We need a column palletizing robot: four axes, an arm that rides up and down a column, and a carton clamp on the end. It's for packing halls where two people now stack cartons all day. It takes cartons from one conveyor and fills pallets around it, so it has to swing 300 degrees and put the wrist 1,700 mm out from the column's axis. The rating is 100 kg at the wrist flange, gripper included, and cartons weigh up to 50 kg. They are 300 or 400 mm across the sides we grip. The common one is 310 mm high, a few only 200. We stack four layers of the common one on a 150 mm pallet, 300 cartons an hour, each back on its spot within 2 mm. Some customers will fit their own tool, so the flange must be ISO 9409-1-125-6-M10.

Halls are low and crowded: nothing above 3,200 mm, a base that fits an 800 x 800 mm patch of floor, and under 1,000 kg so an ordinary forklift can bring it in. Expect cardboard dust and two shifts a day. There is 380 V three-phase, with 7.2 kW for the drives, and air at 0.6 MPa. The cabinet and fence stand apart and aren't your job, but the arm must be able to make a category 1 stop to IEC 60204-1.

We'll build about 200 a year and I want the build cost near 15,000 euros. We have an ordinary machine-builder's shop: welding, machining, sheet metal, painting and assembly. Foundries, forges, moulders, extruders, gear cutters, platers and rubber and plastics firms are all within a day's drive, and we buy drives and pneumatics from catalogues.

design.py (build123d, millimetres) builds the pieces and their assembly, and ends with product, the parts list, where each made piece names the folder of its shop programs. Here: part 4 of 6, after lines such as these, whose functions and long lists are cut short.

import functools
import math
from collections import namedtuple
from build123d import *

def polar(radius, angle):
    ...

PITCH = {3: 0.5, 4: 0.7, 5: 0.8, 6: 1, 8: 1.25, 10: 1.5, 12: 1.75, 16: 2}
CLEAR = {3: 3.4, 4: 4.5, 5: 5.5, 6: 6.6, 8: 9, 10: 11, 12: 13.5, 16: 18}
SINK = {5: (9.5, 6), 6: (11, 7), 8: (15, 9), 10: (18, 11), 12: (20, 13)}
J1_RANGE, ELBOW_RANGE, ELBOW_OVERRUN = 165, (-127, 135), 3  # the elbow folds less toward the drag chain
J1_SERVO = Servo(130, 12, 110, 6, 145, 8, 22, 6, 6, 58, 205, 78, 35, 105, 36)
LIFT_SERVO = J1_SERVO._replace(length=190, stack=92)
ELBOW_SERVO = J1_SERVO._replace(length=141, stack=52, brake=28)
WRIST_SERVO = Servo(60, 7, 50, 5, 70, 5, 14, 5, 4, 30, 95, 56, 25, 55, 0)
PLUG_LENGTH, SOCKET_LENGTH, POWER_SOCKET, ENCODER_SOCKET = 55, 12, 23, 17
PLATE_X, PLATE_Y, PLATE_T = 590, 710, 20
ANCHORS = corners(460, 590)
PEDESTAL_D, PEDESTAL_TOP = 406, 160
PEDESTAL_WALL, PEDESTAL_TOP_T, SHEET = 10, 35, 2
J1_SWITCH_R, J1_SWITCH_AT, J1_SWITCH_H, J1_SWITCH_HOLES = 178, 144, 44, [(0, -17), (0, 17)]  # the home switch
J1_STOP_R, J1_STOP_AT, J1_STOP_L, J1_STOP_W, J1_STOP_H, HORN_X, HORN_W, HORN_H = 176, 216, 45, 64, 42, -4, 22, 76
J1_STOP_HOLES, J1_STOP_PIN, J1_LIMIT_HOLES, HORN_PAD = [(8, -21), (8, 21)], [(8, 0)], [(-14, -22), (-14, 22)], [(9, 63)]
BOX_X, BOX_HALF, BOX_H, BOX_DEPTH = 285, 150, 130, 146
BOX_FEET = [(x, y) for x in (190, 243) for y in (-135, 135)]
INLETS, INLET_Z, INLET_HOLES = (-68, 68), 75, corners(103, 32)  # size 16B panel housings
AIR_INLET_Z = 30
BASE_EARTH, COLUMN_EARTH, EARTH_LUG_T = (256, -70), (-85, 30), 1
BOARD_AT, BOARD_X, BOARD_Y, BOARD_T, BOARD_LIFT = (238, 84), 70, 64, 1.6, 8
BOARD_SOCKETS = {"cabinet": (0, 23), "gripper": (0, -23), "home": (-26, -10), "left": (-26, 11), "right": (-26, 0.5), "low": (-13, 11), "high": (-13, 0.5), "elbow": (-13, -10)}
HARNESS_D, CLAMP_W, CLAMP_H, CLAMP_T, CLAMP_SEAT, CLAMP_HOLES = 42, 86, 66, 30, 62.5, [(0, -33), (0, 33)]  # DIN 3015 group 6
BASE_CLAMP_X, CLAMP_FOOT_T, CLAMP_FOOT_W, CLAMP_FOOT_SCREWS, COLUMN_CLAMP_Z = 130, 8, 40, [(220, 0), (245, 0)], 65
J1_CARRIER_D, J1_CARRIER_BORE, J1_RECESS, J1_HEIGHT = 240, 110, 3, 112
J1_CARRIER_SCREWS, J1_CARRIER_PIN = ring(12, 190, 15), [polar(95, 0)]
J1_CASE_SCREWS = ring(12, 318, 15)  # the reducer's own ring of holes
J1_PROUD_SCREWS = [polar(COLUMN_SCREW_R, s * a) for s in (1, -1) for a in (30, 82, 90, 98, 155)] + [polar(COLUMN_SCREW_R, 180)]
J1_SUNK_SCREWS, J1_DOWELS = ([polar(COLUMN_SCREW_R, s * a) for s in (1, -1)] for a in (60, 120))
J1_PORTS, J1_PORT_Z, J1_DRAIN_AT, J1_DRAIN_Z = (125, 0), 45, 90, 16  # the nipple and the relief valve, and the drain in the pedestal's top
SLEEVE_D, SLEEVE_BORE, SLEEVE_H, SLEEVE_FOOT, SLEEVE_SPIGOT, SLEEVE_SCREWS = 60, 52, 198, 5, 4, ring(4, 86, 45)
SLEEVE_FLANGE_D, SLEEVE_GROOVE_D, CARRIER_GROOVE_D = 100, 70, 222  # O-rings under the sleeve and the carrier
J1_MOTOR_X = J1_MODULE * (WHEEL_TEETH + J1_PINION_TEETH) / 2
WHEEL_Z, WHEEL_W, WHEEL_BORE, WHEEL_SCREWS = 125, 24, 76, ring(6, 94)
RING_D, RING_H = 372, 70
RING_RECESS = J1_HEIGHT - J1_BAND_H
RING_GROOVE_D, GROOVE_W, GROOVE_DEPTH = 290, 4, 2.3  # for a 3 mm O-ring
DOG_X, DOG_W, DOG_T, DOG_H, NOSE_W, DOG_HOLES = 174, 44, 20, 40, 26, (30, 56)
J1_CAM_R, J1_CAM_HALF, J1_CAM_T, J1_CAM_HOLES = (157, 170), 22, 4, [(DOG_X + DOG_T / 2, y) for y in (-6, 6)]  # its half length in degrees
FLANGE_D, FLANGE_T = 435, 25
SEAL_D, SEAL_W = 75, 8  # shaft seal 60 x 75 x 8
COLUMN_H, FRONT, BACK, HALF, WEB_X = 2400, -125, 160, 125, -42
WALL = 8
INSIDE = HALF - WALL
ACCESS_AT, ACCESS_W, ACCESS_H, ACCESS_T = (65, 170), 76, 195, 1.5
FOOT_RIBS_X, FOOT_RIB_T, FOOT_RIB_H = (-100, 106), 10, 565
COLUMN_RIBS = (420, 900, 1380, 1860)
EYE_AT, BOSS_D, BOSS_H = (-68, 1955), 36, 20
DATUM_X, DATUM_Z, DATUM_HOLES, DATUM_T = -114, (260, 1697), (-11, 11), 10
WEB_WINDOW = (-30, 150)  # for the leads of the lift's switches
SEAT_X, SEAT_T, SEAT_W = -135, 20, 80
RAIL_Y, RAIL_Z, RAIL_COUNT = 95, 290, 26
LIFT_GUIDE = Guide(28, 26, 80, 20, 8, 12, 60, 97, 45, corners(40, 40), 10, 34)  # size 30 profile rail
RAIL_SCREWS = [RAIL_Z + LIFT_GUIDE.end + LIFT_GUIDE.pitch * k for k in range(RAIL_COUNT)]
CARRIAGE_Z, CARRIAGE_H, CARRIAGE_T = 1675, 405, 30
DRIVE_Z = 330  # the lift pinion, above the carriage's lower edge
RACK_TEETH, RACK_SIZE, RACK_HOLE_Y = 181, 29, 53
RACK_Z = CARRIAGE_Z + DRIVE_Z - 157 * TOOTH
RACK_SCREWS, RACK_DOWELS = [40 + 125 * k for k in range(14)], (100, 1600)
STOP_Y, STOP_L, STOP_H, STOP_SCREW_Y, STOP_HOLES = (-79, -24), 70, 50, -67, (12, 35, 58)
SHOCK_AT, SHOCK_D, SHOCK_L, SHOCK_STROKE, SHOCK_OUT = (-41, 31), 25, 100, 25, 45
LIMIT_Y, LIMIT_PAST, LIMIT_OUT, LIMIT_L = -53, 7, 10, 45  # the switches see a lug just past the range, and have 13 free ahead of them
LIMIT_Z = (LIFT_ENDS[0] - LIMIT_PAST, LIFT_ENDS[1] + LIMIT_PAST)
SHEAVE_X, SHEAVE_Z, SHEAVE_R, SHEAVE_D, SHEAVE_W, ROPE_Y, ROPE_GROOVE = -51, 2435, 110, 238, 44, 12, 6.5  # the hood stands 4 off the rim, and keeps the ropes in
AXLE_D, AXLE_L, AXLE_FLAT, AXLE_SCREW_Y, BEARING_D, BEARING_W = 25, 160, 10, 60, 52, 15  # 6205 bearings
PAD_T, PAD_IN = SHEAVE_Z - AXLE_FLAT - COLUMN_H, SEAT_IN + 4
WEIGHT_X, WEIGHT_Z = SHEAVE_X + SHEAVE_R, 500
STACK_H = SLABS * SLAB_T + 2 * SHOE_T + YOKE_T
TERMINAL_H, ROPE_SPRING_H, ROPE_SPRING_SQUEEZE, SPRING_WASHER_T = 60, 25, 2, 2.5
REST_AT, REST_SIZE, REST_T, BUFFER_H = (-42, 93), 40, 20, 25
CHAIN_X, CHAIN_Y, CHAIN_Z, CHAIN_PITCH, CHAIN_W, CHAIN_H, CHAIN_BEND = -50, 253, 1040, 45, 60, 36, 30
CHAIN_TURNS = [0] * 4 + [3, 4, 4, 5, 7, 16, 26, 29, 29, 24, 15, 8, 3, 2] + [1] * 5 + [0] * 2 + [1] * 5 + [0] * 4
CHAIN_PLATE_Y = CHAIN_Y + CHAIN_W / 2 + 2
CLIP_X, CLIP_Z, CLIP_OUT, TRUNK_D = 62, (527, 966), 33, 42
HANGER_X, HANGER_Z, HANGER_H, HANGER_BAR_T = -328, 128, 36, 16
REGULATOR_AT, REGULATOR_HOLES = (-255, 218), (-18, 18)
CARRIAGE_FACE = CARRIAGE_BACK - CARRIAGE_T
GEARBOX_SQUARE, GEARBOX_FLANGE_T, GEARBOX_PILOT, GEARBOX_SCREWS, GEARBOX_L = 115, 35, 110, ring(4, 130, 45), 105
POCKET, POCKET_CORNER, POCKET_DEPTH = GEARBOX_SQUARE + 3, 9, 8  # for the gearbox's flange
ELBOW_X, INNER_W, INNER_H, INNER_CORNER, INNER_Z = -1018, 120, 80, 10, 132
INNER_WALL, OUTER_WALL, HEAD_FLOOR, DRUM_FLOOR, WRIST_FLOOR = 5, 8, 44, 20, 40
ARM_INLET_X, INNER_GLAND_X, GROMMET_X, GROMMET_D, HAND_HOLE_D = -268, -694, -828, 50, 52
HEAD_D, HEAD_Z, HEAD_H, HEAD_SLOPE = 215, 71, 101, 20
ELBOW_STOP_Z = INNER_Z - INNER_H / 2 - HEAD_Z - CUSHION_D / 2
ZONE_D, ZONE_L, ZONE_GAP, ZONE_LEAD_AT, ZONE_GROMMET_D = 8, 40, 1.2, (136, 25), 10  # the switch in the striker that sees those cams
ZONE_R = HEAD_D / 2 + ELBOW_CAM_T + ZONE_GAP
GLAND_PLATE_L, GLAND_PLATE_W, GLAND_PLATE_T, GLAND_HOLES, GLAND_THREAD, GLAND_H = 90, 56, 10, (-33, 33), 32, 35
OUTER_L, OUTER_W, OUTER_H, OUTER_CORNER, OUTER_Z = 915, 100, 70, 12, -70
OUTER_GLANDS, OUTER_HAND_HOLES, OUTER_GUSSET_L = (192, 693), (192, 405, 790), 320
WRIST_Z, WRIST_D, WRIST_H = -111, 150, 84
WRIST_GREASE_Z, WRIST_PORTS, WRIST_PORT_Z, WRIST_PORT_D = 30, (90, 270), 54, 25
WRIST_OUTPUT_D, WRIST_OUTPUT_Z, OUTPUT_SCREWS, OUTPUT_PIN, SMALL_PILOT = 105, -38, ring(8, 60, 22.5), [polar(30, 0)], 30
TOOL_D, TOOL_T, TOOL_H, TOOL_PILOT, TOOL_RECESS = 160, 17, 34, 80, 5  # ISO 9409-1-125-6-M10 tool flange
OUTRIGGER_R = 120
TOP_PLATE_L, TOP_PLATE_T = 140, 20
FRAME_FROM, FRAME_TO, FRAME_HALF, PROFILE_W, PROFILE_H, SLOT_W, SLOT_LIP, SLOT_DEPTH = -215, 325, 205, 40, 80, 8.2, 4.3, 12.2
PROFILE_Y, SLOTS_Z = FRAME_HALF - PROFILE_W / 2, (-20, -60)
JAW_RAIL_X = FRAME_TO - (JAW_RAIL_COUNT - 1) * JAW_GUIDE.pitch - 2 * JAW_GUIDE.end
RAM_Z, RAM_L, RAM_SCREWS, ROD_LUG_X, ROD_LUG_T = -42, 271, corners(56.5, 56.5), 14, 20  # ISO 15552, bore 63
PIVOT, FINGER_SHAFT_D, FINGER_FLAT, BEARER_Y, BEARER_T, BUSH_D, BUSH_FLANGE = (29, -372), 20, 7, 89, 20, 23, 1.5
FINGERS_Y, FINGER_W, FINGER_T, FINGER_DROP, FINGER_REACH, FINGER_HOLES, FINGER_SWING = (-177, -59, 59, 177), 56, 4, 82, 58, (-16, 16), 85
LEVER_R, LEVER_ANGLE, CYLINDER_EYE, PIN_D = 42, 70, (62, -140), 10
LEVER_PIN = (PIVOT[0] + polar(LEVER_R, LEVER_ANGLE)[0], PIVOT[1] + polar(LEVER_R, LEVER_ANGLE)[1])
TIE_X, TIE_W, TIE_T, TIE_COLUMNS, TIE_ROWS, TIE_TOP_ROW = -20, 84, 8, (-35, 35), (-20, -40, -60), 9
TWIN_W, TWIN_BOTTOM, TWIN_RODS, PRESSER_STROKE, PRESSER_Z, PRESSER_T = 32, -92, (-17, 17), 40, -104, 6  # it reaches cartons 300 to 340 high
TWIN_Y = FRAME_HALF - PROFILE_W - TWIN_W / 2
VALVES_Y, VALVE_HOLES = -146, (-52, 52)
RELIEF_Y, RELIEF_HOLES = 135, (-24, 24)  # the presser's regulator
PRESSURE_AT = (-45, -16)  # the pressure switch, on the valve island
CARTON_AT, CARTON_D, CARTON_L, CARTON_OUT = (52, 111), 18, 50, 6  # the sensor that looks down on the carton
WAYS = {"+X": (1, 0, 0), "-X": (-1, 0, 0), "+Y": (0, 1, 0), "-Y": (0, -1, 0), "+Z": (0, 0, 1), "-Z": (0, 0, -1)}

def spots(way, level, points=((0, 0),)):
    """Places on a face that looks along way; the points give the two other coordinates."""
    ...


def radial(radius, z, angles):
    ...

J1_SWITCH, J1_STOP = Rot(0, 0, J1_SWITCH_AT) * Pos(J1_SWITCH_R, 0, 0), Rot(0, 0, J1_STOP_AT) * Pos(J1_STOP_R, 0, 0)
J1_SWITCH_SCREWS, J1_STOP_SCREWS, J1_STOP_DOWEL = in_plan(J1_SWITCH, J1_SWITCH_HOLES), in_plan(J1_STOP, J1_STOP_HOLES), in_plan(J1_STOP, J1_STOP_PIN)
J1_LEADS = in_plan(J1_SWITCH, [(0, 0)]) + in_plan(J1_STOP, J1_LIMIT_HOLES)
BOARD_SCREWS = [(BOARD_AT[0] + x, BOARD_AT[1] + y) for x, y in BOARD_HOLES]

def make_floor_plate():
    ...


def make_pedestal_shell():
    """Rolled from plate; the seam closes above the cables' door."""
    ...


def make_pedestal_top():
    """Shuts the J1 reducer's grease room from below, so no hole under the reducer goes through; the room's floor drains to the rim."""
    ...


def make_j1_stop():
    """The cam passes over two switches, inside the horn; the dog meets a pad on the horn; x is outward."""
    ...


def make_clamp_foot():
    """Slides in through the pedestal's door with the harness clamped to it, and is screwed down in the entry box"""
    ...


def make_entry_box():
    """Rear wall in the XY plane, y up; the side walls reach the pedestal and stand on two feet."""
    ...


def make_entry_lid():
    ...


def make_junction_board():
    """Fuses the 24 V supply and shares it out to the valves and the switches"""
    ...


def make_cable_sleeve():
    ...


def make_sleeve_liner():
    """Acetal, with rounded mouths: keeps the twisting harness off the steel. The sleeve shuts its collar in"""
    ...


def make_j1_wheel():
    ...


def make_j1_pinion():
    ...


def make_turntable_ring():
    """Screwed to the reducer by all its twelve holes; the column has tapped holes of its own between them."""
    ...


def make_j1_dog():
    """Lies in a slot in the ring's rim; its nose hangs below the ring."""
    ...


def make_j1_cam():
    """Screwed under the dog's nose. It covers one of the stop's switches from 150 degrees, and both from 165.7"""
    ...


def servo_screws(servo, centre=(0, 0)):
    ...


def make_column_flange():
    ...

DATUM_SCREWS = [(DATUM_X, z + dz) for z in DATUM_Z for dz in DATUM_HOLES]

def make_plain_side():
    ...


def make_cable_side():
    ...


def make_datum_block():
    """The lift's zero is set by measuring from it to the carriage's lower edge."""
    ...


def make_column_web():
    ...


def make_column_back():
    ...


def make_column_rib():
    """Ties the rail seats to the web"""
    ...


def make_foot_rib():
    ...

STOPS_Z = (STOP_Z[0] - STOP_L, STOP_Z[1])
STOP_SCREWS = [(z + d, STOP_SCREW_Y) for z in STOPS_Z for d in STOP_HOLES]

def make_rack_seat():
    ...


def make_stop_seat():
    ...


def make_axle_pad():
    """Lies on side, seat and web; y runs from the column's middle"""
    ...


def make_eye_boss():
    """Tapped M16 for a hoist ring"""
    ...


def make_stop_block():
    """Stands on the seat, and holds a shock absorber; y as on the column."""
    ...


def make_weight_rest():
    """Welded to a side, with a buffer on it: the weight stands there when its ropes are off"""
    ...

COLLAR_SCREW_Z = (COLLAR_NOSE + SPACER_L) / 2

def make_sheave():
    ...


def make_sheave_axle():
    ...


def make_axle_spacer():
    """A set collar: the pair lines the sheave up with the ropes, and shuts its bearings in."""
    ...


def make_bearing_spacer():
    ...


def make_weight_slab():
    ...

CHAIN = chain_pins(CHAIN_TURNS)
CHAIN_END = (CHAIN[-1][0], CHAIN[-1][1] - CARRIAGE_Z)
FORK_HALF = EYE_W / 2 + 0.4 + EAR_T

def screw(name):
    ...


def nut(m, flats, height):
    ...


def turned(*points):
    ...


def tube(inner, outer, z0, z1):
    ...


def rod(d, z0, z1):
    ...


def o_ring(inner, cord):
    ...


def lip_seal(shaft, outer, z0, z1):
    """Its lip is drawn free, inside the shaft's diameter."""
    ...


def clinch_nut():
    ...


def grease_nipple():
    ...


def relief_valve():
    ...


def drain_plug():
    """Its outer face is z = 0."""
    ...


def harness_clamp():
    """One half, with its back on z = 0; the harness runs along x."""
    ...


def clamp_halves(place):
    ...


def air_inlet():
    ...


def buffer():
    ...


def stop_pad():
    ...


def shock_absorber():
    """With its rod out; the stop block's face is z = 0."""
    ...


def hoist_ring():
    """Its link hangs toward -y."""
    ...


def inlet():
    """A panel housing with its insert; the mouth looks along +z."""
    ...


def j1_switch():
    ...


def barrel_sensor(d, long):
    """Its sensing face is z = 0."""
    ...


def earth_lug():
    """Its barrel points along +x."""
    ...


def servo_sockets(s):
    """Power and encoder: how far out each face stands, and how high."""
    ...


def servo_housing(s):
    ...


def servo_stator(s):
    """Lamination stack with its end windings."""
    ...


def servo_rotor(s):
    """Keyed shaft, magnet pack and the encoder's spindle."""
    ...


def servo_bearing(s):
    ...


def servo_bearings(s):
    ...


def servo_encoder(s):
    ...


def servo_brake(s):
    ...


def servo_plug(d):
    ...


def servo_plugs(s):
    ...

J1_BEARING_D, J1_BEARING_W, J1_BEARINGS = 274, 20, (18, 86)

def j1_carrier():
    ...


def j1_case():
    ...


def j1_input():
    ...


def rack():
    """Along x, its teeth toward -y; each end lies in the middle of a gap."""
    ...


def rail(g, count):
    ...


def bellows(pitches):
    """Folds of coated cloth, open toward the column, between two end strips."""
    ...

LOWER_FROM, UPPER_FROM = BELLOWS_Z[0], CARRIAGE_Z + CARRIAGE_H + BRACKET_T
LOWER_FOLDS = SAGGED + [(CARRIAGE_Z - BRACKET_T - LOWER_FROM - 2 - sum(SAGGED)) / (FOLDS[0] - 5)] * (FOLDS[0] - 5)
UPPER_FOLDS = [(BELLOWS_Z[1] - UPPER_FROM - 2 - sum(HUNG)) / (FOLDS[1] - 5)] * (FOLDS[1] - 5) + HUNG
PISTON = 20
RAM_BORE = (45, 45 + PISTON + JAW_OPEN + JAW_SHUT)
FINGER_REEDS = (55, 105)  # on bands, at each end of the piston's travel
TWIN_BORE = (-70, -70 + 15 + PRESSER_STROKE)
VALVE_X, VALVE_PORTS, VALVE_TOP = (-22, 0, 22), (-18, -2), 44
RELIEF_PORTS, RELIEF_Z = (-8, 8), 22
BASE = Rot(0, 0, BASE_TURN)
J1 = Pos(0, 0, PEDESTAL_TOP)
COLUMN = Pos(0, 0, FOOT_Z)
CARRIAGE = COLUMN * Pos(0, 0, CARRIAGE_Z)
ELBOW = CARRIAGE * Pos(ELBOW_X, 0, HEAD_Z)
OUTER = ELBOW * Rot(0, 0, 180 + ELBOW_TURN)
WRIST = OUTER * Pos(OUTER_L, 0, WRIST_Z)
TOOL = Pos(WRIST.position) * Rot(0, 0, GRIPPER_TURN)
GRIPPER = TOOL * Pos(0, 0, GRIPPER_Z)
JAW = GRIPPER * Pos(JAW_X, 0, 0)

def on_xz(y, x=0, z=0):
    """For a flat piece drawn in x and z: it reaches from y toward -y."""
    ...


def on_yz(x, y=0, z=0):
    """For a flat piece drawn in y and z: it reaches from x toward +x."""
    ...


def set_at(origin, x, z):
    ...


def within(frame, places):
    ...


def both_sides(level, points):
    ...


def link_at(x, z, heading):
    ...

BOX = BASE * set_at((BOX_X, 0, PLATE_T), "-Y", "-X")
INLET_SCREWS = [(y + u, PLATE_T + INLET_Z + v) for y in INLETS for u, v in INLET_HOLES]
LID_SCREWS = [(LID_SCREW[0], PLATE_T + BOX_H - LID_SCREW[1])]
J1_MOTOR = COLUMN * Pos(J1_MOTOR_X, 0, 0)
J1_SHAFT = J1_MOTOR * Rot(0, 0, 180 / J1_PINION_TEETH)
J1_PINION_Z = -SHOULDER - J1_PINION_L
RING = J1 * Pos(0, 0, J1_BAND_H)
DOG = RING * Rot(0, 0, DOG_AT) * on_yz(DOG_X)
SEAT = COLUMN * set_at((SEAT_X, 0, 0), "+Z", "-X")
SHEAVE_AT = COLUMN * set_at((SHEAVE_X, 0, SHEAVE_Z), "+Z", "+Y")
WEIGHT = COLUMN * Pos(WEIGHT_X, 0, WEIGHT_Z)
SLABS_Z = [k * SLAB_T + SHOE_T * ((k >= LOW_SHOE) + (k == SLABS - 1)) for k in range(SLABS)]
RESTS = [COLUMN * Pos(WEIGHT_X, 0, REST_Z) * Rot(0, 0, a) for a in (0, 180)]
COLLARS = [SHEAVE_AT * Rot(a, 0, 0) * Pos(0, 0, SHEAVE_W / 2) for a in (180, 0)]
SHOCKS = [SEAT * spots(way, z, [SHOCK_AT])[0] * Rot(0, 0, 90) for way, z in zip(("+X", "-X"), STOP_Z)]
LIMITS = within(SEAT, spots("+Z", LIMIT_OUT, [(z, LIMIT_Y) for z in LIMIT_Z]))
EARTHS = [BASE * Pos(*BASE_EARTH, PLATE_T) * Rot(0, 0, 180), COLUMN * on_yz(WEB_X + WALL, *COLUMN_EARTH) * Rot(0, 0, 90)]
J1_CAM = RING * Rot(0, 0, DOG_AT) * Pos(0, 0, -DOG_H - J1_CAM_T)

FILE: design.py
CLAMPS = [BASE * Pos(BASE_CLAMP_X, 0, PLATE_T + CLAMP_FOOT_T), COLUMN * set_at((WEB_X + WALL, 0, COLUMN_CLAMP_Z), "+Z", "+X")]
ELBOW_MOTOR = ELBOW * Pos(0, 0, HEAD_FLOOR)
ELBOW_STOP_TURNS = (ELBOW_RANGE[0] - ELBOW_OVERRUN, ELBOW_RANGE[1] + ELBOW_OVERRUN)
ELBOW_STOPS = [ELBOW * Rot(0, 0, 180 + angle) * Pos(0, 0, ELBOW_STOP_Z) * Rot(flip, 0, 0) for angle, flip in zip(ELBOW_STOP_TURNS, (0, 180))]
WRIST_MOTOR = WRIST * Pos(0, 0, WRIST_FLOOR) * Rot(0, 0, 90)
INNER_TOP, OUTER_TOP, TOOL_Z = INNER_Z + INNER_H / 2, OUTER_Z + OUTER_H / 2, WRIST_OUTPUT_Z - TOOL_H
INNER_GLAND = CARRIAGE * Pos(INNER_GLAND_X, 0, INNER_TOP + GLAND_PLATE_T)
OUTER_GLAND = [OUTER * Pos(x, 0, OUTER_TOP + GLAND_PLATE_T) for x in OUTER_GLANDS]
OUTRIGGER = TOOL * Pos(0, 0, TOOL_Z + TOOL_T)
WRIST_GLAND = OUTRIGGER * Pos(0, -OUTRIGGER_R, GLAND_PLATE_T)
JAW_RAILS = [GRIPPER * set_at((JAW_RAIL_X, s * PROFILE_Y, -PROFILE_H), "+X", "-Z") for s in (-1, 1)]
RAM = GRIPPER * on_yz(FRAME_FROM, 0, RAM_Z)
TWINS = [GRIPPER * Pos(TIE_X, 0, 0) * Rot(0, 0, a) * Pos(0, TWIN_Y, 0) for a in (0, 180)]
FINGERS = JAW * on_xz(0, *PIVOT) * Rot(0, 0, FINGER_SWING)
LEVER = JAW * on_xz(0, *PIVOT) * Rot(0, 0, LEVER_ANGLE)
FINGER_CYLINDER = JAW * Plane((CYLINDER_EYE[0], 0, CYLINDER_EYE[1]), x_dir=(0, 1, 0), z_dir=(LEVER_PIN[0] - CYLINDER_EYE[0], 0, LEVER_PIN[1] - CYLINDER_EYE[1])).location
VALVES = GRIPPER * Pos(0, VALVES_Y, TOP_PLATE_T)
RELIEF = GRIPPER * Pos(0, RELIEF_Y, TOP_PLATE_T)
CLIP_GAP = FORK_HALF + 0.625

COPIES = {}  # piece: [(body, place), ...], filled as the assembly is built
STANDARD = {}  # piece: the standard screw that it is


def fit(body, name, piece, *places):
    COPIES.setdefault(name, []).extend((body, place) for place in places)
    return [place * piece for place in places]


def screws(body, name, standard, frame, places):
    STANDARD[name] = standard
    return fit(body, name, screw(standard), *within(frame, places))


# ---------------------------------------------------------------- Cable ways
def heading(way):
    return Vector(WAYS.get(way, way)).normalized()


def route(body, frame, *rows):
    """Points (x, y, z, heading) of a cable way, in a link's frame."""
    return [(body, (frame * Pos(*row[:3])).position, (frame * Pos(heading(row[3]))).position - frame.position) for row in rows]


def bundled(way, u, v):
    """The way of one cable that keeps its place (u, v) in the bundle's section."""
    before, result = way[0][2], []
    across = Vector(0, 0, 1).cross(before)
    for body, at, ahead in way:
        across, before = across - (before + ahead) * (across.dot(ahead) / (1 + before.dot(ahead))), ahead
        result.append((body, at + across * u + ahead.cross(across) * v, ahead))
    return result


def cable(d, finish, *ways):
    return {"d": d, "finish": finish, "through": [[body, xyz(at), xyz(ahead)] for way in ways for body, at, ahead in way]}


def xyz(vector):
    return [round(v, 7) + 0.0 for v in Vector(vector)]


GLAND_SOCKET, LOOP_Z = 15, 42
INLET_BACK, BOARD_TOP = BOX_X - 18, PLATE_T + BOARD_LIFT + BOARD_T
# Each line of the harness: its diameter, and its place in the section
HARNESS = {"J1 power": (12, -1.5, 14.2), "J1 encoder": (6, 7.7, 15.9), "lift power": (12, -11.8, 1.3), "lift encoder": (6, -10.3, 10.7), "elbow power": (10, 3.8, -12.2),
           "elbow encoder": (6, 13.6, 5.8), "wrist power": (6.5, -3.9, -8.2), "wrist encoder": (6, -2.8, -1.5), "gripper": (8, 5.4, 6.5), "elbow": (3.5, 1.8, 1),
           "low": (4, 18.6, -1.8), "high": (4, 18.1, 2.5), "earth": (5, 12.7, 12.4), "air": (10, 8, -2.6)}
# From its clamp in the pedestal the harness lies in a slack turn, and rises through the liner to its clamp in the column: 1100 free, 150 degrees of twist a metre.
J1_WAY = (route("base", CLAMPS[0], *[(s * CLAMP_T / 2, 0, CLAMP_H / 2, "-X") for s in (1, -1)])
          + route("base", BASE, (45, 70, 52, "+Y"), (-35, 145, LOOP_Z, "-X"), (-155, 0, LOOP_Z, "-Y"), (-65, -145, LOOP_Z, "+X"), (0, -78, LOOP_Z, "+Y"), (0, 0, LOOP_Z + 78, "+Z"))
          + route("column", CLAMPS[1], *[(s * CLAMP_T / 2, 0, CLAMP_H / 2, "+X") for s in (-1, 1)]))
FOOT_WAY = route("column", COLUMN, (14, 42, 150, (0.35, 0.85, 0.4)))
TRUNK = route("column", COLUMN, (ACCESS_AT[0], INSIDE, ACCESS_AT[1], (0.1, 1, 0.2)), (72, 225, 310, "+Z"), *[(CLIP_X, HALF + CLIP_OUT, z, "+Z") for z in (*CLIP_Z, 1085)])
ARCH = route("column", COLUMN, (6, 205, 1165, (-112, 95, 0)), (CHAIN_X, CHAIN_Y, CHAIN_Z + 50, "-Z"), (CHAIN_X, CHAIN_Y, CHAIN_Z + CHAIN_PITCH / 2, "-Z"))
CHAIN_WAY = [at for k, pin in enumerate(CHAIN[:-1], 1) for at in route(f"link {k}", link_at(*pin), (CHAIN_PITCH / 2, 0, 0, "+X"))]
HANGER_WAY = route("carriage", CARRIAGE, (CHAIN_END[0], CHAIN_Y, CHAIN_END[1] + CHAIN_PITCH / 2, "+Z"), (CHAIN_END[0], CHAIN_Y, 0, "+Z"))

SLOT_WAY = route("carriage", CARRIAGE, (-276, 135, HANGER_Z, "-Y"))
INNER_WAY = route("carriage", CARRIAGE, (ARM_INLET_X, INNER_W / 2 + 2, HANGER_Z, "-Y"), (-335, 0, HANGER_Z, "-X"), (INNER_GLAND_X + 56, 0, 114, "-X"))
INNER_RISE = route("carriage", CARRIAGE, (INNER_GLAND_X, 0, INNER_TOP - 5, "+Z"))
# The loop has 1100 between its glands; wound round the head at the far end of the range it needs 990.
ELBOW_LOOP = (route("carriage", INNER_GLAND, (0, 0, GLAND_SOCKET, "+Z"), (0, 0, GLAND_H, "+Z"), (50, 220, 112, (0.3, 0.9, -0.3)), (-108, 398, -85, (-0.9, -0.4, 0.2)))
              + route("outer arm", OUTER_GLAND[0], (12, -94, 115, (-0.2, 1, 0.1)), (0, 0, GLAND_H, "-Z"), (0, 0, GLAND_SOCKET, "-Z")))
OUTER_WAY = route("outer arm", OUTER, (OUTER_GLANDS[0], 0, OUTER_TOP - 4, "-Z"), (OUTER_GLANDS[0] + 44, 0, -82, "+X"), (OUTER_GLANDS[1] - 44, 0, -82, "+X"))
OUTER_RISE = route("outer arm", OUTER, (OUTER_GLANDS[1], 0, OUTER_TOP - 4, "+Z"))
WRIST_LOOP = (route("outer arm", OUTER_GLAND[1], (0, 0, GLAND_SOCKET, "+Z"), (0, 0, GLAND_H + 10, "+Z"), (122, 61, 205, (0.85, 0.5, 0)))
              + route("outrigger", WRIST_GLAND, (-12, -22, 160, "-Z"), (0, 0, GLAND_H + 10, "-Z"), (0, 0, GLAND_SOCKET, "-Z")))

TO_CARRIAGE = J1_WAY + FOOT_WAY + TRUNK + ARCH + CHAIN_WAY + HANGER_WAY
TO_INNER_ARM = TO_CARRIAGE + SLOT_WAY + INNER_WAY
TO_OUTER_ARM = TO_INNER_ARM + INNER_RISE + ELBOW_LOOP + OUTER_WAY
TO_GRIPPER = TO_OUTER_ARM + OUTER_RISE + WRIST_LOOP + route("outrigger", WRIST_GLAND, (0, 0, -12, "-Z"))


def from_inlet(inlet, pin):
    return route("base", BASE, (INLET_BACK, INLETS[inlet] + 15 * (pin - 2), PLATE_T + INLET_Z, "-X"))


def board_socket(name, way="+Z"):
    return route("base", BASE * Pos(*BOARD_AT), (*BOARD_SOCKETS[name], BOARD_TOP, way))


def from_board(name):
    x, y = (a + b for a, b in zip(BOARD_AT, BOARD_SOCKETS[name]))
    return board_socket(name) + route("base", BASE, (x - 14, y - 26, 60, (-0.9, -1, 0)))


def in_harness(name, way):
    return bundled(way, *HARNESS[name][1:])


def line(name, finish, start, way, *rest):
    """A line of the harness, from its start in the entry box."""
    return cable(HARNESS[name][0], finish, start, in_harness(name, way), *rest)


def into_plug(body, motor, servo, which):
    return route(body, motor * servo_plugs(servo)[which], (0, 0, PLUG_LENGTH - 10, "-Z"))


def j1_cable(which):
    """Over the servo to its plugs under the rear cover."""
    z, out = servo_sockets(J1_SERVO)[which][1], J1_MOTOR_X + servo_sockets(J1_SERVO)[which][0] + PLUG_LENGTH - 10
    rise, y = -12 - 12 * which, 12 - 24 * which
    return (route("column", COLUMN, (10, rise, 208, "+Z"), (62, (rise + y) / 2, 258, (1, 0.3, 0)), (out - 10, y, 258, "+X"), (out + 42, y / 3, z + 45, "-Z") if which == 0 else (out + 22, y / 2, z + 16, "-Z"))
            + into_plug("column", J1_MOTOR, J1_SERVO, which))


def limit_lead(which):
    (y, level), z, rib = WEB_WINDOW, LIMIT_Z[which], (SEAT_X + SEAT_T + WEB_X) / 2
    side = -66 - 8 * which
    return route("column", COLUMN, (WEB_X + WALL / 2, y + 5 - 10 * which, level, (-1, -0.4, 0.3)), (rib, side, level + 70, "+Z"), (rib, side, z - 90, "+Z"),
                 (-76, LIMIT_Y, z - 24, "+Z"), (SEAT_X - LIMIT_OUT + LIMIT_L, LIMIT_Y, z, "-X"))


def into_lug(body, which):
    return route(body, EARTHS[which], (22, 0, 3, "-X"))


def base_earth():
    return from_inlet(0, -0.4) + route("base", BASE, (212, -84, 48, "-Z")) + into_lug("base", 0)


def column_earth():
    return route("column", COLUMN, (-12, -50, 122, "-Y")) + into_lug("column", 1)


def round_the_hub(z):
    """A slack turn from the last gland to the valve island."""
    return (route("gripper", GRIPPER, (42, -88, z + 20, (0.6, 0.7, -0.4)), (68, -10, z, "+Y"), (0, 66, z, "-X"), (-66, -5, z, "-Y"))
            + route("gripper", VALVES, (-18, 44, z - TOP_PLATE_T + 1, "-Y")))


def sensor_input(side, k):
    """Into one of the four sockets at each end of the valve island."""
    return route("gripper", VALVES, (32 * side, 23 + 12 * (k % 2), 23 + 12 * (k // 2), (-side, 0, 0)))


def jaw_reed_lead(which):
    x = FRAME_FROM + RAM_BORE[which] + PISTON * (0.5 - which)
    return route("gripper", GRIPPER, (x, -34, RAM_Z, "-Y"), *[(-60, -66, -20, (-1, -0.3, 0.3))] * which, (-84 - 6 * which, -84, 10, "+Z"), (-62, -111, 43 + 12 * which, (1, -0.3, 0))) + sensor_input(-1, 1 + 2 * which)


def presser_reed_lead():
    return route("gripper", GRIPPER, (TIE_X - TIE_W / 2, -TWIN_Y, TWIN_BORE[1] - 8, "-X"), (-82, -138, 10, "+Z"), (-62, -123, 43, "+X")) + sensor_input(-1, 0)


def pressure_lead():
    return route("gripper", VALVES, (PRESSURE_AT[0] - 9, PRESSURE_AT[1], 40, "-X"), (-70, 4, 37, "+Y"), (-52, 23, 35, "+X")) + sensor_input(-1, 2)


def finger_reed_lead(which):
    """Beside the finger cylinder's tubes."""
    y = 76 + 6 * which
    return (route("finger cylinder", FINGER_CYLINDER, (24, 0, FINGER_REEDS[which], "+X")) + route("jaw", JAW, (108, y, -135, "+Z"), (84, y, -94, "-X"), (15, y, -94, "-X"))
            + route("gripper", GRIPPER, (140 - 6 * which, 0, -68, (-0.5, -0.8, 0.4)), (106 - 6 * which, -62, 10, (-0.3, -0.5, 0.8)), (62, -111, 44 + 10 * which, (-1, -0.4, 0))) + sensor_input(1, 2 * which))


def carton_lead():
    x, y = CARTON_AT
    return route("gripper", GRIPPER, (x, y, CARTON_L - CARTON_OUT, "+Z"), (x + 12, y - 22, 64, (0.5, -1, 0)), (80, 30, 52, "-Y"), (80, -70, 62, "-Y"), (56, -108, 62, (-1, -0.3, -0.3))) + sensor_input(1, 3)


def elbow_switch_lead():
    x, y = ZONE_LEAD_AT
    return route("outer arm", OUTER, (x + 28, y / 2, -72, "-X"), (x, y, OUTER_TOP - OUTER_WALL - 4, "+Z"), (x, y, OUTER_TOP + 4, "+Z"), (152, y + 6, -10, (1, 0.1, 0.7)),
                 (167, 15, 5, (0, -1, 0.3)), (ZONE_R + ZONE_L, 0, ELBOW_STOP_Z, "-X"))


def j1_switch_lead(name, which):
    """Under the pedestal's top, above the harness's turn."""
    (x, y), side, z = J1_LEADS[which], 1 - 2 * (which > 0), PEDESTAL_TOP + (which > 0) * (J1_SWITCH_H - LIMIT_L)
    y_door, level = side * (56 + 3 * which), 96 + 3 * which
    return from_board(name) + route("base", BASE, (150, y_door, 88, "-X"), (0, 1.2 * y, level, "-X"), (x + 26, y, level, "-X"), (x, y, 126, "+Z"), (x, y, z, "+Z"))


def lift_cable(which):
    x, out = CARRIAGE_FACE + POCKET_DEPTH - GEARBOX_L - servo_sockets(LIFT_SERVO)[which][1], servo_sockets(LIFT_SERVO)[which][0] + PLUG_LENGTH - 10
    return route("carriage", CARRIAGE, (-296, 205, 125, (0, -0.45, 0.9)), (-350, 180, 205, (-1, 0, 0.35)), (x, out + 45, DRIVE_Z - 48, "+Z"), (x, out, DRIVE_Z, "-Y"))


def elbow_cable(which):
    x, y = GROMMET_X + 18 * which - 9, 10 * which - 5
    z, out = HEAD_Z + HEAD_FLOOR + servo_sockets(ELBOW_SERVO)[which][1], ELBOW_X + servo_sockets(ELBOW_SERVO)[which][0] + PLUG_LENGTH - 10
    return route("carriage", CARRIAGE, (x + 50, y, 114, "-X"), (x, y, INNER_TOP - 6, "+Z")) + into_plug("carriage", ELBOW_MOTOR, ELBOW_SERVO, which)


def wrist_cable(which):
    out, z = servo_sockets(WRIST_SERVO)[which]
    y, level = 8 * which - 4, WRIST_PORT_Z - 4 + 8 * which
    return (route("outer arm", WRIST, (-WRIST_D / 2 - 4, y, WRIST_PORT_Z, "+X"), (-38, 32, level, (0.6, 0.8, 0.1 + which)))
            + route("outer arm", WRIST_MOTOR, *[(out + 5, 16, z - 36, "+Z")] * which, (out + 5, 0, z - 8, "+Z")))


def regulator_port(side, way):
    return route("carriage", CARRIAGE, (REGULATOR_AT[0] + 13 * side, CHAIN_PLATE_Y - 55, REGULATOR_AT[1] + 20, way))


def valve_tube(valve, port, *rows):
    return route("gripper", VALVES, (VALVE_X[valve], VALVE_PORTS[port], VALVE_TOP, "+Z")) + route("gripper", GRIPPER, *rows)


def jaw_tube(port):
    x, y = (FRAME_FROM + 18, FRAME_FROM + RAM_L - 18)[port], VALVES_Y + VALVE_PORTS[port]
    rows = [(-150, -95, 0, (-0.4, 0.3, -0.85))] if port == 0 else [(-92, -112, 5, "-Z"), (-40, -85, RAM_Z, "+X")]
    return valve_tube(0, port, (-56, y + 10, 92 - 4 * port, (-1, 0.3, 0)), *rows, (x, -37.5, RAM_Z, "+Y"))


def presser_tube(port):
    """The first lifts the presser; the second goes to its regulator."""
    y, z = VALVES_Y + VALVE_PORTS[port], TWIN_BORE[0] + 6
    lifting = [(92, -118, 10, "-Z"), (30, -92, z, "-X"), (TIE_X, TWIN_W / 2 - TWIN_Y, z, "-Y")]
    pressing = [(95, -70, 60, "+Y"), (95, 100, 44, "+Y"), (70, RELIEF_Y + RELIEF_PORTS[0], TOP_PLATE_T + RELIEF_Z, "-X"), (32, RELIEF_Y + RELIEF_PORTS[0], TOP_PLATE_T + RELIEF_Z, "-X")]
    return valve_tube(1, port, (48, y + 8, 98 - 4 * port, (1, 0.3, 0)), *(lifting, pressing)[port])


def regulated_tube():
    z = TWIN_BORE[1] - 6
    return (route("gripper", RELIEF, (32, RELIEF_PORTS[1], RELIEF_Z, "+X"))
            + route("gripper", GRIPPER, (95, 143, 10, "-Z"), (55, 138, z, (-1, -0.2, 0)), (5, 106, z, "-X"), (TIE_X, TWIN_Y - TWIN_W / 2, z, "+Y")))


def presser_link(port):
    x, z, face = TIE_X + TWIN_RODS[port], TWIN_BORE[port] + 6 - 12 * port, TWIN_Y - TWIN_W / 2
    return route("gripper", GRIPPER, (x, -face, z, "+Y"), (x, -45, -90, "+Y"), (x, 45, -90, "+Y"), (x, face, z, "+Y"))


def finger_tube(port):
    y = VALVES_Y + VALVE_PORTS[port]
    return (valve_tube(2, port, (58, y + 4, 90 - 4 * port, (1, 0.2, 0)), (125, -95 + 9 * port, 10, (0.3, 0.4, -0.85)))
            + route("jaw", JAW, (15, 58 + 9 * port, -94, "+X"), (78, 58 + 9 * port, -94, "+X"), (102, 58 + 9 * port, -125, "-Z"))
            + route("finger cylinder", FINGER_CYLINDER, (18, 0, (34, 122)[port], "-X")))


def rope(y):
    front, rear = SHEAVE_X - SHEAVE_R, SHEAVE_X + SHEAVE_R
    over = [(SHEAVE_X + polar(SHEAVE_R, a)[0], y, SHEAVE_Z + polar(SHEAVE_R, a)[1], (polar(1, a - 90)[0], 0, polar(1, a - 90)[1])) for a in range(180, -1, -45)]
    return (route("carriage", CARRIAGE, (front, y, CARRIAGE_H + TERMINAL_H, "+Z")) + route("column", COLUMN, *over)
            + route("weight", COLUMN, (rear, y, WEIGHT_Z + STACK_H + TERMINAL_H, "-Z")))


# ---------------------------------------------------------------- Words for the product
def copies(name, *numbers):
    return [f"{name}-{k}" for k in numbers or range(1, len(COPIES[name]) + 1)]


def named(*items):
    """Copies, from pieces (all their copies), single copies and groups."""
    return [copy for item in items for copy in (copies(item) if item in COPIES else [item])]


def put(what, way="+Z", travel=100, frame=Pos()):
    """One step; a list of moves in place of way is a path."""
    turn_only = Pos(-frame.position) * frame
    step = {"put": named(*what.split(", "))}
    if isinstance(way, list):
        return [{**step, "path": [xyz((turn_only * Pos(*move)).position) for move in way]}]
    return [{**step, "from": xyz((turn_only * Pos(heading(way))).position), "travel": travel}]


def drive(name, *numbers, travel=None):
    """Puts screws, nuts, pins and plugs in along their own axes."""
    travel, steps = travel or (int(STANDARD[name].split("x")[1]) + 20 if name in STANDARD else 50), {}
    for k in numbers or range(1, len(COPIES[name]) + 1):
        place = COPIES[name][k - 1][1]
        steps.setdefault(tuple(xyz((place * Pos(0, 0, 1)).position - place.position)), []).append(f"{name}-{k}")
    return [{"put": names, "from": list(way), "travel": travel} for way, names in steps.items()]


def group(name, first, *steps):
    """Built on the bench, on the piece named first."""
    return [{"group": name, "steps": [{"put": named(*first.split(", "))}, *sum(steps, [])]}]


def joined(how, first, *others):
    return [[a, b, how] for a in named(first) for b in named(*others)]


def paired(how, first, second):
    return [[a, b, how] for a, b in zip(named(first), named(second))]


def threads(places, m, depth, male=False, pitch=None):
    return [{"male": male, "d": m, "pitch": pitch or PITCH[m], "from": xyz(at.position), "to": xyz((at * Pos(0, 0, -depth)).position)} for at in places]


def made(names, material, finish):
    return {name: {"folder": name.lower().replace(" ", "_"), "material": material, "finish": finish} for name in names.split(", ")}


def bought(unit, *parts):
    """The pieces of one bought unit: name, finish, material, grams, and its threads if it has any."""
    return {name: {"bought": unit, "finish": finish, "material": material, "grams": grams, **({"threads": sum(rest, [])} if rest else {})} for name, finish, material, grams, *rest in parts}


def joint(name, kind, on, moves, frame, axis="+Z", **more):
    _, at, way = route(on, frame, (0, 0, 0, axis))[0]
    return {"name": name, "type": kind, "on": on, "moves": moves, "at": xyz(at), "axis": xyz(way), **more}


def lift_move(start, end, seconds, **turns):
    count, frames = abs(end - start), []
    for k in range(1, count + 1):
        links, share = start + (end - start) * k // count, k / count
        eased = share * share * (3 - 2 * share)
        bent = {f"chain {i + 1}": ([0] * links + CHAIN_TURNS)[i] - CHAIN_TURNS[i] for i in range(2, len(CHAIN_TURNS) - 5)}
        axes = {name: round(a + (b - a) * eased, 1) for name, (a, b) in turns.items()}
        frames.append({"move": {"lift": -2 * CHAIN_PITCH * links, **axes, **bent}, "seconds": round(seconds / count, 2), "steady": True})
    return frames


if __name__ == "__main__":
    assembly = Compound(children=[
        *fit("column", "Lower bellows", bellows(LOWER_FOLDS), COLUMN * Pos(0, 0, LOWER_FROM)),  # Lower bellows
        *fit("carriage", "Upper bellows", bellows(UPPER_FOLDS), COLUMN * Pos(0, 0, UPPER_FROM)),  # Upper bellows

        *fit("base", "Floor plate", make_floor_plate(), BASE),  # Floor plate
        *fit("base", "Pedestal shell", make_pedestal_shell(), BASE * Pos(0, 0, PLATE_T)),  # Pedestal shell
        *fit("base", "Pedestal top", make_pedestal_top(), BASE * Pos(0, 0, PEDESTAL_TOP - PEDESTAL_TOP_T)),  # Pedestal top
        *fit("base", "Anchor", rod(16, 0, 46), *within(BASE, spots("+Z", 0, ANCHORS))),  # Anchor
        *fit("base", "Anchor washer", tube(17, 30, 0, 3), *within(BASE, spots("+Z", PLATE_T, ANCHORS))),  # Anchor washer
        *fit("base", "Anchor nut", nut(16, 24, 14.8), *within(BASE, spots("+Z", PLATE_T + 3, ANCHORS))),  # Anchor nut
        *fit("base", "Entry box", make_entry_box(), BOX),  # Entry box
        *screws("base", "Box screw", "ISO4762 M6x12", BASE, spots("+Z", PLATE_T + SHEET, BOX_FEET)),  # Box screw
        *fit("base", "Entry lid", make_entry_lid(), BASE * Pos(0, 0, PLATE_T + BOX_H + SHEET)),  # Entry lid
        *screws("base", "Lid screw", "ISO7380 M4x8", BASE, both_sides(BOX_HALF + SHEET, LID_SCREWS)),  # Lid screw
        *fit("base", "Clinch nut", clinch_nut(), *within(BASE, both_sides(SHEET - BOX_HALF, LID_SCREWS) + spots("-X", BOX_X - SHEET, INLET_SCREWS))),  # Clinch nut
        *fit("base", "Power inlet", inlet(), BASE * on_yz(BOX_X, INLETS[0], PLATE_T + INLET_Z)),  # Power inlet
        *fit("base", "Signal inlet", inlet(), BASE * on_yz(BOX_X, INLETS[1], PLATE_T + INLET_Z)),  # Signal inlet
        *screws("base", "Inlet screw", "ISO4762 M4x10", BASE, spots("+X", BOX_X + 4, INLET_SCREWS)),  # Inlet screw
        *fit("base", "Air inlet", air_inlet(), BASE * on_yz(BOX_X, 0, PLATE_T + AIR_INLET_Z)),  # Air inlet
        *fit("base", "Air inlet nut", nut(16, 24, 8), *within(BASE, spots("-X", BOX_X - SHEET, [(0, PLATE_T + AIR_INLET_Z)]))),  # Air inlet nut
        *fit("base", "Junction board", make_junction_board(), BASE * Pos(*BOARD_AT, PLATE_T + BOARD_LIFT)),  # Junction board
        *fit("base", "Board spacer", tube(3.2, 6, 0, BOARD_LIFT), *within(BASE, spots("+Z", PLATE_T, BOARD_SCREWS))),  # Board spacer
        *screws("base", "Board screw", "ISO4762 M3x16", BASE, spots("+Z", PLATE_T + BOARD_LIFT + BOARD_T, BOARD_SCREWS)),  # Board screw
        *fit("base", "Earth lug", earth_lug(), EARTHS[0]),  # Earth lug
        *screws("base", "Earth screw", "ISO4762 M6x10", EARTHS[0], spots("+Z", EARTH_LUG_T)),  # Earth screw
        *fit("base", "J1 switch", j1_switch(), BASE * J1 * J1_SWITCH),  # J1 switch
        *screws("base", "J1 switch screw", "ISO4762 M5x50", BASE * J1, spots("+Z", J1_SWITCH_H - SINK[5][1], J1_SWITCH_SCREWS)),  # J1 switch screw
        *fit("base", "J1 stop", make_j1_stop(), BASE * J1 * J1_STOP),  # J1 stop
        *fit("base", "J1 stop dowel", rod(12, 0, 35), *within(BASE * J1, spots("+Z", -17, J1_STOP_DOWEL))),  # J1 stop dowel
        *screws("base", "J1 stop screw", "ISO4762 M10x50", BASE * J1, spots("+Z", J1_STOP_H - SINK[10][1], J1_STOP_SCREWS)),  # J1 stop screw
        *fit("base", "Stop pad", stop_pad(), *within(BASE * J1 * J1_STOP, both_sides(HORN_W / 2, HORN_PAD))),  # Stop pad
        *fit("base", "Limit switch", barrel_sensor(12, LIMIT_L), *within(BASE * J1 * J1_STOP, spots("+Z", J1_SWITCH_H, J1_LIMIT_HOLES))),  # Limit switch
        *fit("base", "Cable sleeve", make_cable_sleeve(), BASE * J1 * Pos(0, 0, -J1_RECESS)),  # Cable sleeve
        *fit("base", "Sleeve liner", make_sleeve_liner(), BASE * J1 * Pos(0, 0, -J1_RECESS)),  # Sleeve liner
        *fit("base", "Clamp foot", make_clamp_foot(), BASE * Pos(0, 0, PLATE_T)),  # Clamp foot
        *screws("base", "Clamp foot screw", "ISO4762 M6x16", BASE, spots("+Z", PLATE_T + CLAMP_FOOT_T, CLAMP_FOOT_SCREWS)),  # Clamp foot screw
        *fit("base", "Harness clamp", harness_clamp(), *clamp_halves(CLAMPS[0])),  # Harness clamp
        *screws("base", "Clamp screw", "ISO4762 M6x70", CLAMPS[0], spots("+Z", CLAMP_SEAT, CLAMP_HOLES)),  # Clamp screw
        *fit("base", "Drain plug", drain_plug(), *within(BASE, radial(PEDESTAL_D / 2 - 0.5, PEDESTAL_TOP - PEDESTAL_TOP_T + J1_DRAIN_Z, [J1_DRAIN_AT]))),  # Drain plug
        *fit("base", "Sleeve O-ring", o_ring(SLEEVE_GROOVE_D - 3, 3), J1 * Pos(0, 0, -J1_RECESS - GROOVE_DEPTH / 2)),  # Sleeve O-ring
        *fit("base", "Carrier O-ring", o_ring(CARRIER_GROOVE_D - 3, 3), J1 * Pos(0, 0, -J1_RECESS - GROOVE_DEPTH / 2)),  # Carrier O-ring
        *screws("base", "Sleeve screw", "ISO4762 M5x12", BASE * J1, spots("+Z", SLEEVE_FOOT - J1_RECESS, SLEEVE_SCREWS)),  # Sleeve screw

        *fit("base", "J1 reducer carrier", j1_carrier(), BASE * J1),  # J1 reducer carrier
        *fit("base", "Carrier dowel", rod(10, 0, 30), *within(BASE * J1, spots("+Z", -J1_RECESS - 15, J1_CARRIER_PIN))),  # Carrier dowel
        *screws("base", "Carrier screw", "ISO4762 M12x120", BASE * J1, spots("+Z", J1_HEIGHT - SINK[12][1], J1_CARRIER_SCREWS)),  # Carrier screw
        *fit("column", "J1 reducer case", j1_case(), J1),  # J1 reducer case
        *fit("column", "J1 main bearing", tube(J1_CARRIER_D, J1_BEARING_D, 0, J1_BEARING_W), *[J1 * Pos(0, 0, z) for z in J1_BEARINGS]),  # J1 main bearing
        *fit("column", "J1 reducer seal", lip_seal(J1_CARRIER_D, J1_BEARING_D, 5, 16), J1),  # J1 reducer seal
        *fit("J1 wheel", "J1 reducer input", j1_input(), J1),  # J1 reducer input
        *fit("J1 wheel", "J1 wheel", make_j1_wheel(), J1 * Pos(0, 0, WHEEL_Z)),  # J1 wheel
        *screws("J1 wheel", "Wheel screw", "ISO4762 M6x35", J1, spots("+Z", WHEEL_Z + WHEEL_W, WHEEL_SCREWS)),  # Wheel screw
        *fit("column", "Turntable ring", make_turntable_ring(), RING),  # Turntable ring
        *fit("column", "Ring O-ring", o_ring(RING_GROOVE_D - 3, 3), RING * Pos(0, 0, RING_RECESS + GROOVE_DEPTH / 2), RING * Pos(0, 0, RING_H - GROOVE_DEPTH / 2)),  # Ring O-ring
        *fit("column", "Ring dowel", rod(10, 0, 30), *within(RING, spots("+Z", RING_H - 18, J1_DOWELS))),  # Ring dowel
        *screws("column", "Ring screw", "ISO4762 M12x55", RING, spots("+Z", RING_H - SINK[12][1], J1_CASE_SCREWS)),  # Ring screw
        *fit("column", "J1 nipple", grease_nipple(), *within(RING, radial(RING_D / 2, J1_PORT_Z, J1_PORTS[:1]))),  # J1 nipple
        *fit("column", "Relief valve", relief_valve(), *within(RING, radial(RING_D / 2, J1_PORT_Z, J1_PORTS[1:]))),  # Relief valve
        *fit("column", "J1 dog", make_j1_dog(), DOG),  # J1 dog
        *screws("column", "Dog screw", "ISO4762 M8x25", DOG, spots("+Z", DOG_T - SINK[8][1], [(0, z) for z in DOG_HOLES])),  # Dog screw
        *fit("column", "J1 cam", make_j1_cam(), J1_CAM),  # J1 cam
        *screws("column", "Cam screw", "ISO10642 M4x12", J1_CAM, spots("-Z", 0, J1_CAM_HOLES)),  # Cam screw
        *fit("column", "J1 servo", servo_housing(J1_SERVO), J1_MOTOR),  # J1 servo
        *fit("column", "J1 stator", servo_stator(J1_SERVO), J1_MOTOR),  # J1 stator
        *fit("column", "J1 servo bearing", servo_bearing(J1_SERVO), *within(J1_MOTOR, servo_bearings(J1_SERVO))),  # J1 servo bearing
        *fit("column", "J1 brake", servo_brake(J1_SERVO), J1_MOTOR),  # J1 brake
        *fit("column", "J1 encoder", servo_encoder(J1_SERVO), J1_MOTOR),  # J1 encoder
        *fit("J1 rotor", "J1 rotor", servo_rotor(J1_SERVO), J1_SHAFT),  # J1 rotor
        *fit("J1 rotor", "J1 pinion", make_j1_pinion(), J1_SHAFT * Pos(0, 0, J1_PINION_Z)),  # J1 pinion
        *fit("J1 rotor", "J1 end washer", tube(CLEAR[6], 30, 0, 3), J1_SHAFT * spots("-Z", J1_PINION_Z)[0]),  # J1 end washer
        *screws("J1 rotor", "J1 end screw", "ISO4762 M6x20", J1_SHAFT, spots("-Z", J1_PINION_Z - 3)),  # J1 end screw
        *screws("column", "J1 servo screw", "ISO4762 M8x25", J1_MOTOR, spots("+Z", J1_SERVO.flange, servo_screws(J1_SERVO))),  # J1 servo screw
        *fit("column", "Servo O-ring", o_ring(J1_SERVO.pilot - 0.3, 1.5), J1_MOTOR * Pos(0, 0, -0.6)),  # Servo O-ring
        *fit("column", "Power plug", servo_plug(POWER_SOCKET), J1_MOTOR * servo_plugs(J1_SERVO)[0]),  # Power plug
        *fit("column", "Encoder plug", servo_plug(ENCODER_SOCKET), J1_MOTOR * servo_plugs(J1_SERVO)[1]),  # Encoder plug

        *fit("column", "Column flange", make_column_flange(), COLUMN * Pos(0, 0, -FLANGE_T)),  # Column flange
        *fit("column", "Sleeve seal", turned((SLEEVE_D / 2, 3), (SLEEVE_D / 2 + 4, 0), (SEAL_D / 2, 0, 0.5), (SEAL_D / 2, SEAL_W), (SLEEVE_D / 2 + 2, SEAL_W), (SLEEVE_D / 2, 5)), COLUMN * Pos(0, 0, -FLANGE_T)),  # Sleeve seal
        *screws("column", "Column screw", "ISO4762 M12x45", COLUMN, spots("+Z", 0, J1_PROUD_SCREWS)),  # Column screw
        *screws("column", "Sunk column screw", "ISO4762 M12x30", COLUMN, spots("+Z", -SINK[12][1], J1_SUNK_SCREWS)),  # Sunk column screw
        *fit("column", "Earth lug", earth_lug(), EARTHS[1]),  # Earth lug
        *screws("column", "Earth screw", "ISO4762 M6x10", EARTHS[1], spots("+Z", EARTH_LUG_T)),  # Earth screw
        *fit("column", "Harness clamp", harness_clamp(), *clamp_halves(CLAMPS[1])),  # Harness clamp
        *screws("column", "Clamp screw", "ISO4762 M6x70", CLAMPS[1], spots("+Z", CLAMP_SEAT, CLAMP_HOLES)),  # Clamp screw

        *fit("column", "Plain side", make_plain_side(), COLUMN * on_xz(-INSIDE)),  # Plain side
        *fit("column", "Cable side", make_cable_side(), COLUMN * on_xz(HALF)),  # Cable side
        *fit("column", "Column web", make_column_web(), COLUMN * on_yz(WEB_X)),  # Column web
        *fit("column", "Column back", make_column_back(), COLUMN * on_yz(BACK - WALL)),  # Column back
        *fit("column", "Column rib", make_column_rib(), *[COLUMN * Pos(SEAT_X + SEAT_T, 0, z) for z in COLUMN_RIBS]),  # Column rib
        *fit("column", "Foot rib", make_foot_rib(), *[COLUMN * on_yz(x, HALF) for x in FOOT_RIBS_X], *[COLUMN * set_at((x + FOOT_RIB_T, -HALF, 0), "-Y", "-X") for x in FOOT_RIBS_X]),  # Foot rib
        *fit("column", "Rack seat", make_rack_seat(), SEAT),  # Rack seat
        *fit("column", "Stop seat", make_stop_seat(), SEAT),  # Stop seat
        *fit("column", "Axle pad", make_axle_pad(), COLUMN * Pos(0, 0, COLUMN_H), COLUMN * Pos(0, 0, COLUMN_H + PAD_T) * Rot(180, 0, 0)),  # Axle pad
        *fit("column", "Eye boss", make_eye_boss(), *within(COLUMN, both_sides(-INSIDE, [EYE_AT])[::-1])),  # Eye boss
        *fit("column", "Weight rest", make_weight_rest(), *RESTS),  # Weight rest
        *fit("column", "Hoist ring", hoist_ring(), COLUMN * on_xz(-HALF, *EYE_AT), COLUMN * set_at((EYE_AT[0], HALF, EYE_AT[1]), "-X", "+Y")),  # Hoist ring
        *fit("column", "Lift rail", rail(LIFT_GUIDE, RAIL_COUNT), *[SEAT * Pos(RAIL_Z, s * RAIL_Y) for s in (-1, 1)]),  # Lift rail
        *screws("column", "Rail screw", "ISO4762 M8x30", SEAT, spots("+Z", LIFT_GUIDE.height - LIFT_GUIDE.sink, [(z, s * RAIL_Y) for s in (-1, 1) for z in RAIL_SCREWS])),  # Rail screw
        *fit("column", "Rack", rack(), SEAT * Pos(RACK_Z, 0)),  # Rack
        *screws("column", "Rack screw", "ISO4762 M8x35", SEAT, spots("+Z", RACK_SIZE - SINK[8][1], [(RACK_Z + z, RACK_HOLE_Y) for z in RACK_SCREWS])),  # Rack screw
        *fit("column", "Rack dowel", rod(10, 0, 45), *within(SEAT, spots("+Z", -18, [(RACK_Z + z, RACK_HOLE_Y) for z in RACK_DOWELS]))),  # Rack dowel
        *fit("column", "Stop block", make_stop_block(), *[SEAT * Pos(z, 0) for z in STOPS_Z]),  # Stop block
        *screws("column", "Stop screw", "ISO4762 M10x55", SEAT, spots("+Z", STOP_H - SINK[10][1], STOP_SCREWS)),  # Stop screw
        *fit("column", "Shock absorber", shock_absorber(), *SHOCKS),  # Shock absorber
        *fit("column", "Shock nut", nut(SHOCK_D, 30, 10), *SHOCKS),  # Shock nut
        *fit("column", "Buffer", buffer(), *[at * Pos(*REST_AT) for at in RESTS]),  # Buffer
        *fit("column", "Limit switch", barrel_sensor(12, LIMIT_L), *LIMITS),  # Limit switch
        *fit("column", "Limit nut", nut(12, 18, 6), *within(SEAT, spots("+Z", 0, [(z, LIMIT_Y) for z in LIMIT_Z]))),  # Limit nut
        *fit("column", "Datum block", make_datum_block(), *[COLUMN * on_xz(-HALF, DATUM_X, z) for z in DATUM_Z]),  # Datum block
        *screws("column", "Datum screw", "ISO4762 M4x16", COLUMN, spots("-Y", -HALF - DATUM_T, DATUM_SCREWS)),  # Datum screw

        *fit("column", "Sheave axle", make_sheave_axle(), SHEAVE_AT * Pos(0, 0, -AXLE_L / 2)),  # Sheave axle
        *screws("column", "Axle screw", "ISO4762 M12x40", COLUMN, spots("+Z", SHEAVE_Z + AXLE_FLAT, [(SHEAVE_X, s * AXLE_SCREW_Y) for s in (-1, 1)])),  # Axle screw
        *fit("column", "Axle spacer", make_axle_spacer(), *COLLARS),  # Axle spacer
        *screws("column", "Collar screw", "ISO4026 M6x8", Pos(), [at * radial(AXLE_D / 2 + 8, COLLAR_SCREW_Z, [0])[0] for at in COLLARS]),  # Collar screw
        *fit("column", "Bearing spacer", make_bearing_spacer(), SHEAVE_AT * Pos(0, 0, BEARING_W - SHEAVE_W / 2)),  # Bearing spacer
        *fit("column", "Sheave inner ring", tube(AXLE_D, 33.6, 0, BEARING_W), *[SHEAVE_AT * Pos(0, 0, z) for z in (-SHEAVE_W / 2, SHEAVE_W / 2 - BEARING_W)]),  # Sheave inner ring
        *fit("sheave", "Sheave outer ring", tube(33.7, BEARING_D, 0, BEARING_W), *[SHEAVE_AT * Pos(0, 0, z) for z in (-SHEAVE_W / 2, SHEAVE_W / 2 - BEARING_W)]),  # Sheave outer ring
        *fit("sheave", "Sheave", make_sheave(), SHEAVE_AT * Pos(0, 0, -SHEAVE_W / 2)),  # Sheave
        *fit("weight", "Weight slab", make_weight_slab(), *[WEIGHT * Pos(0, 0, z) for z in SLABS_Z[:-1]]),  # Weight slab
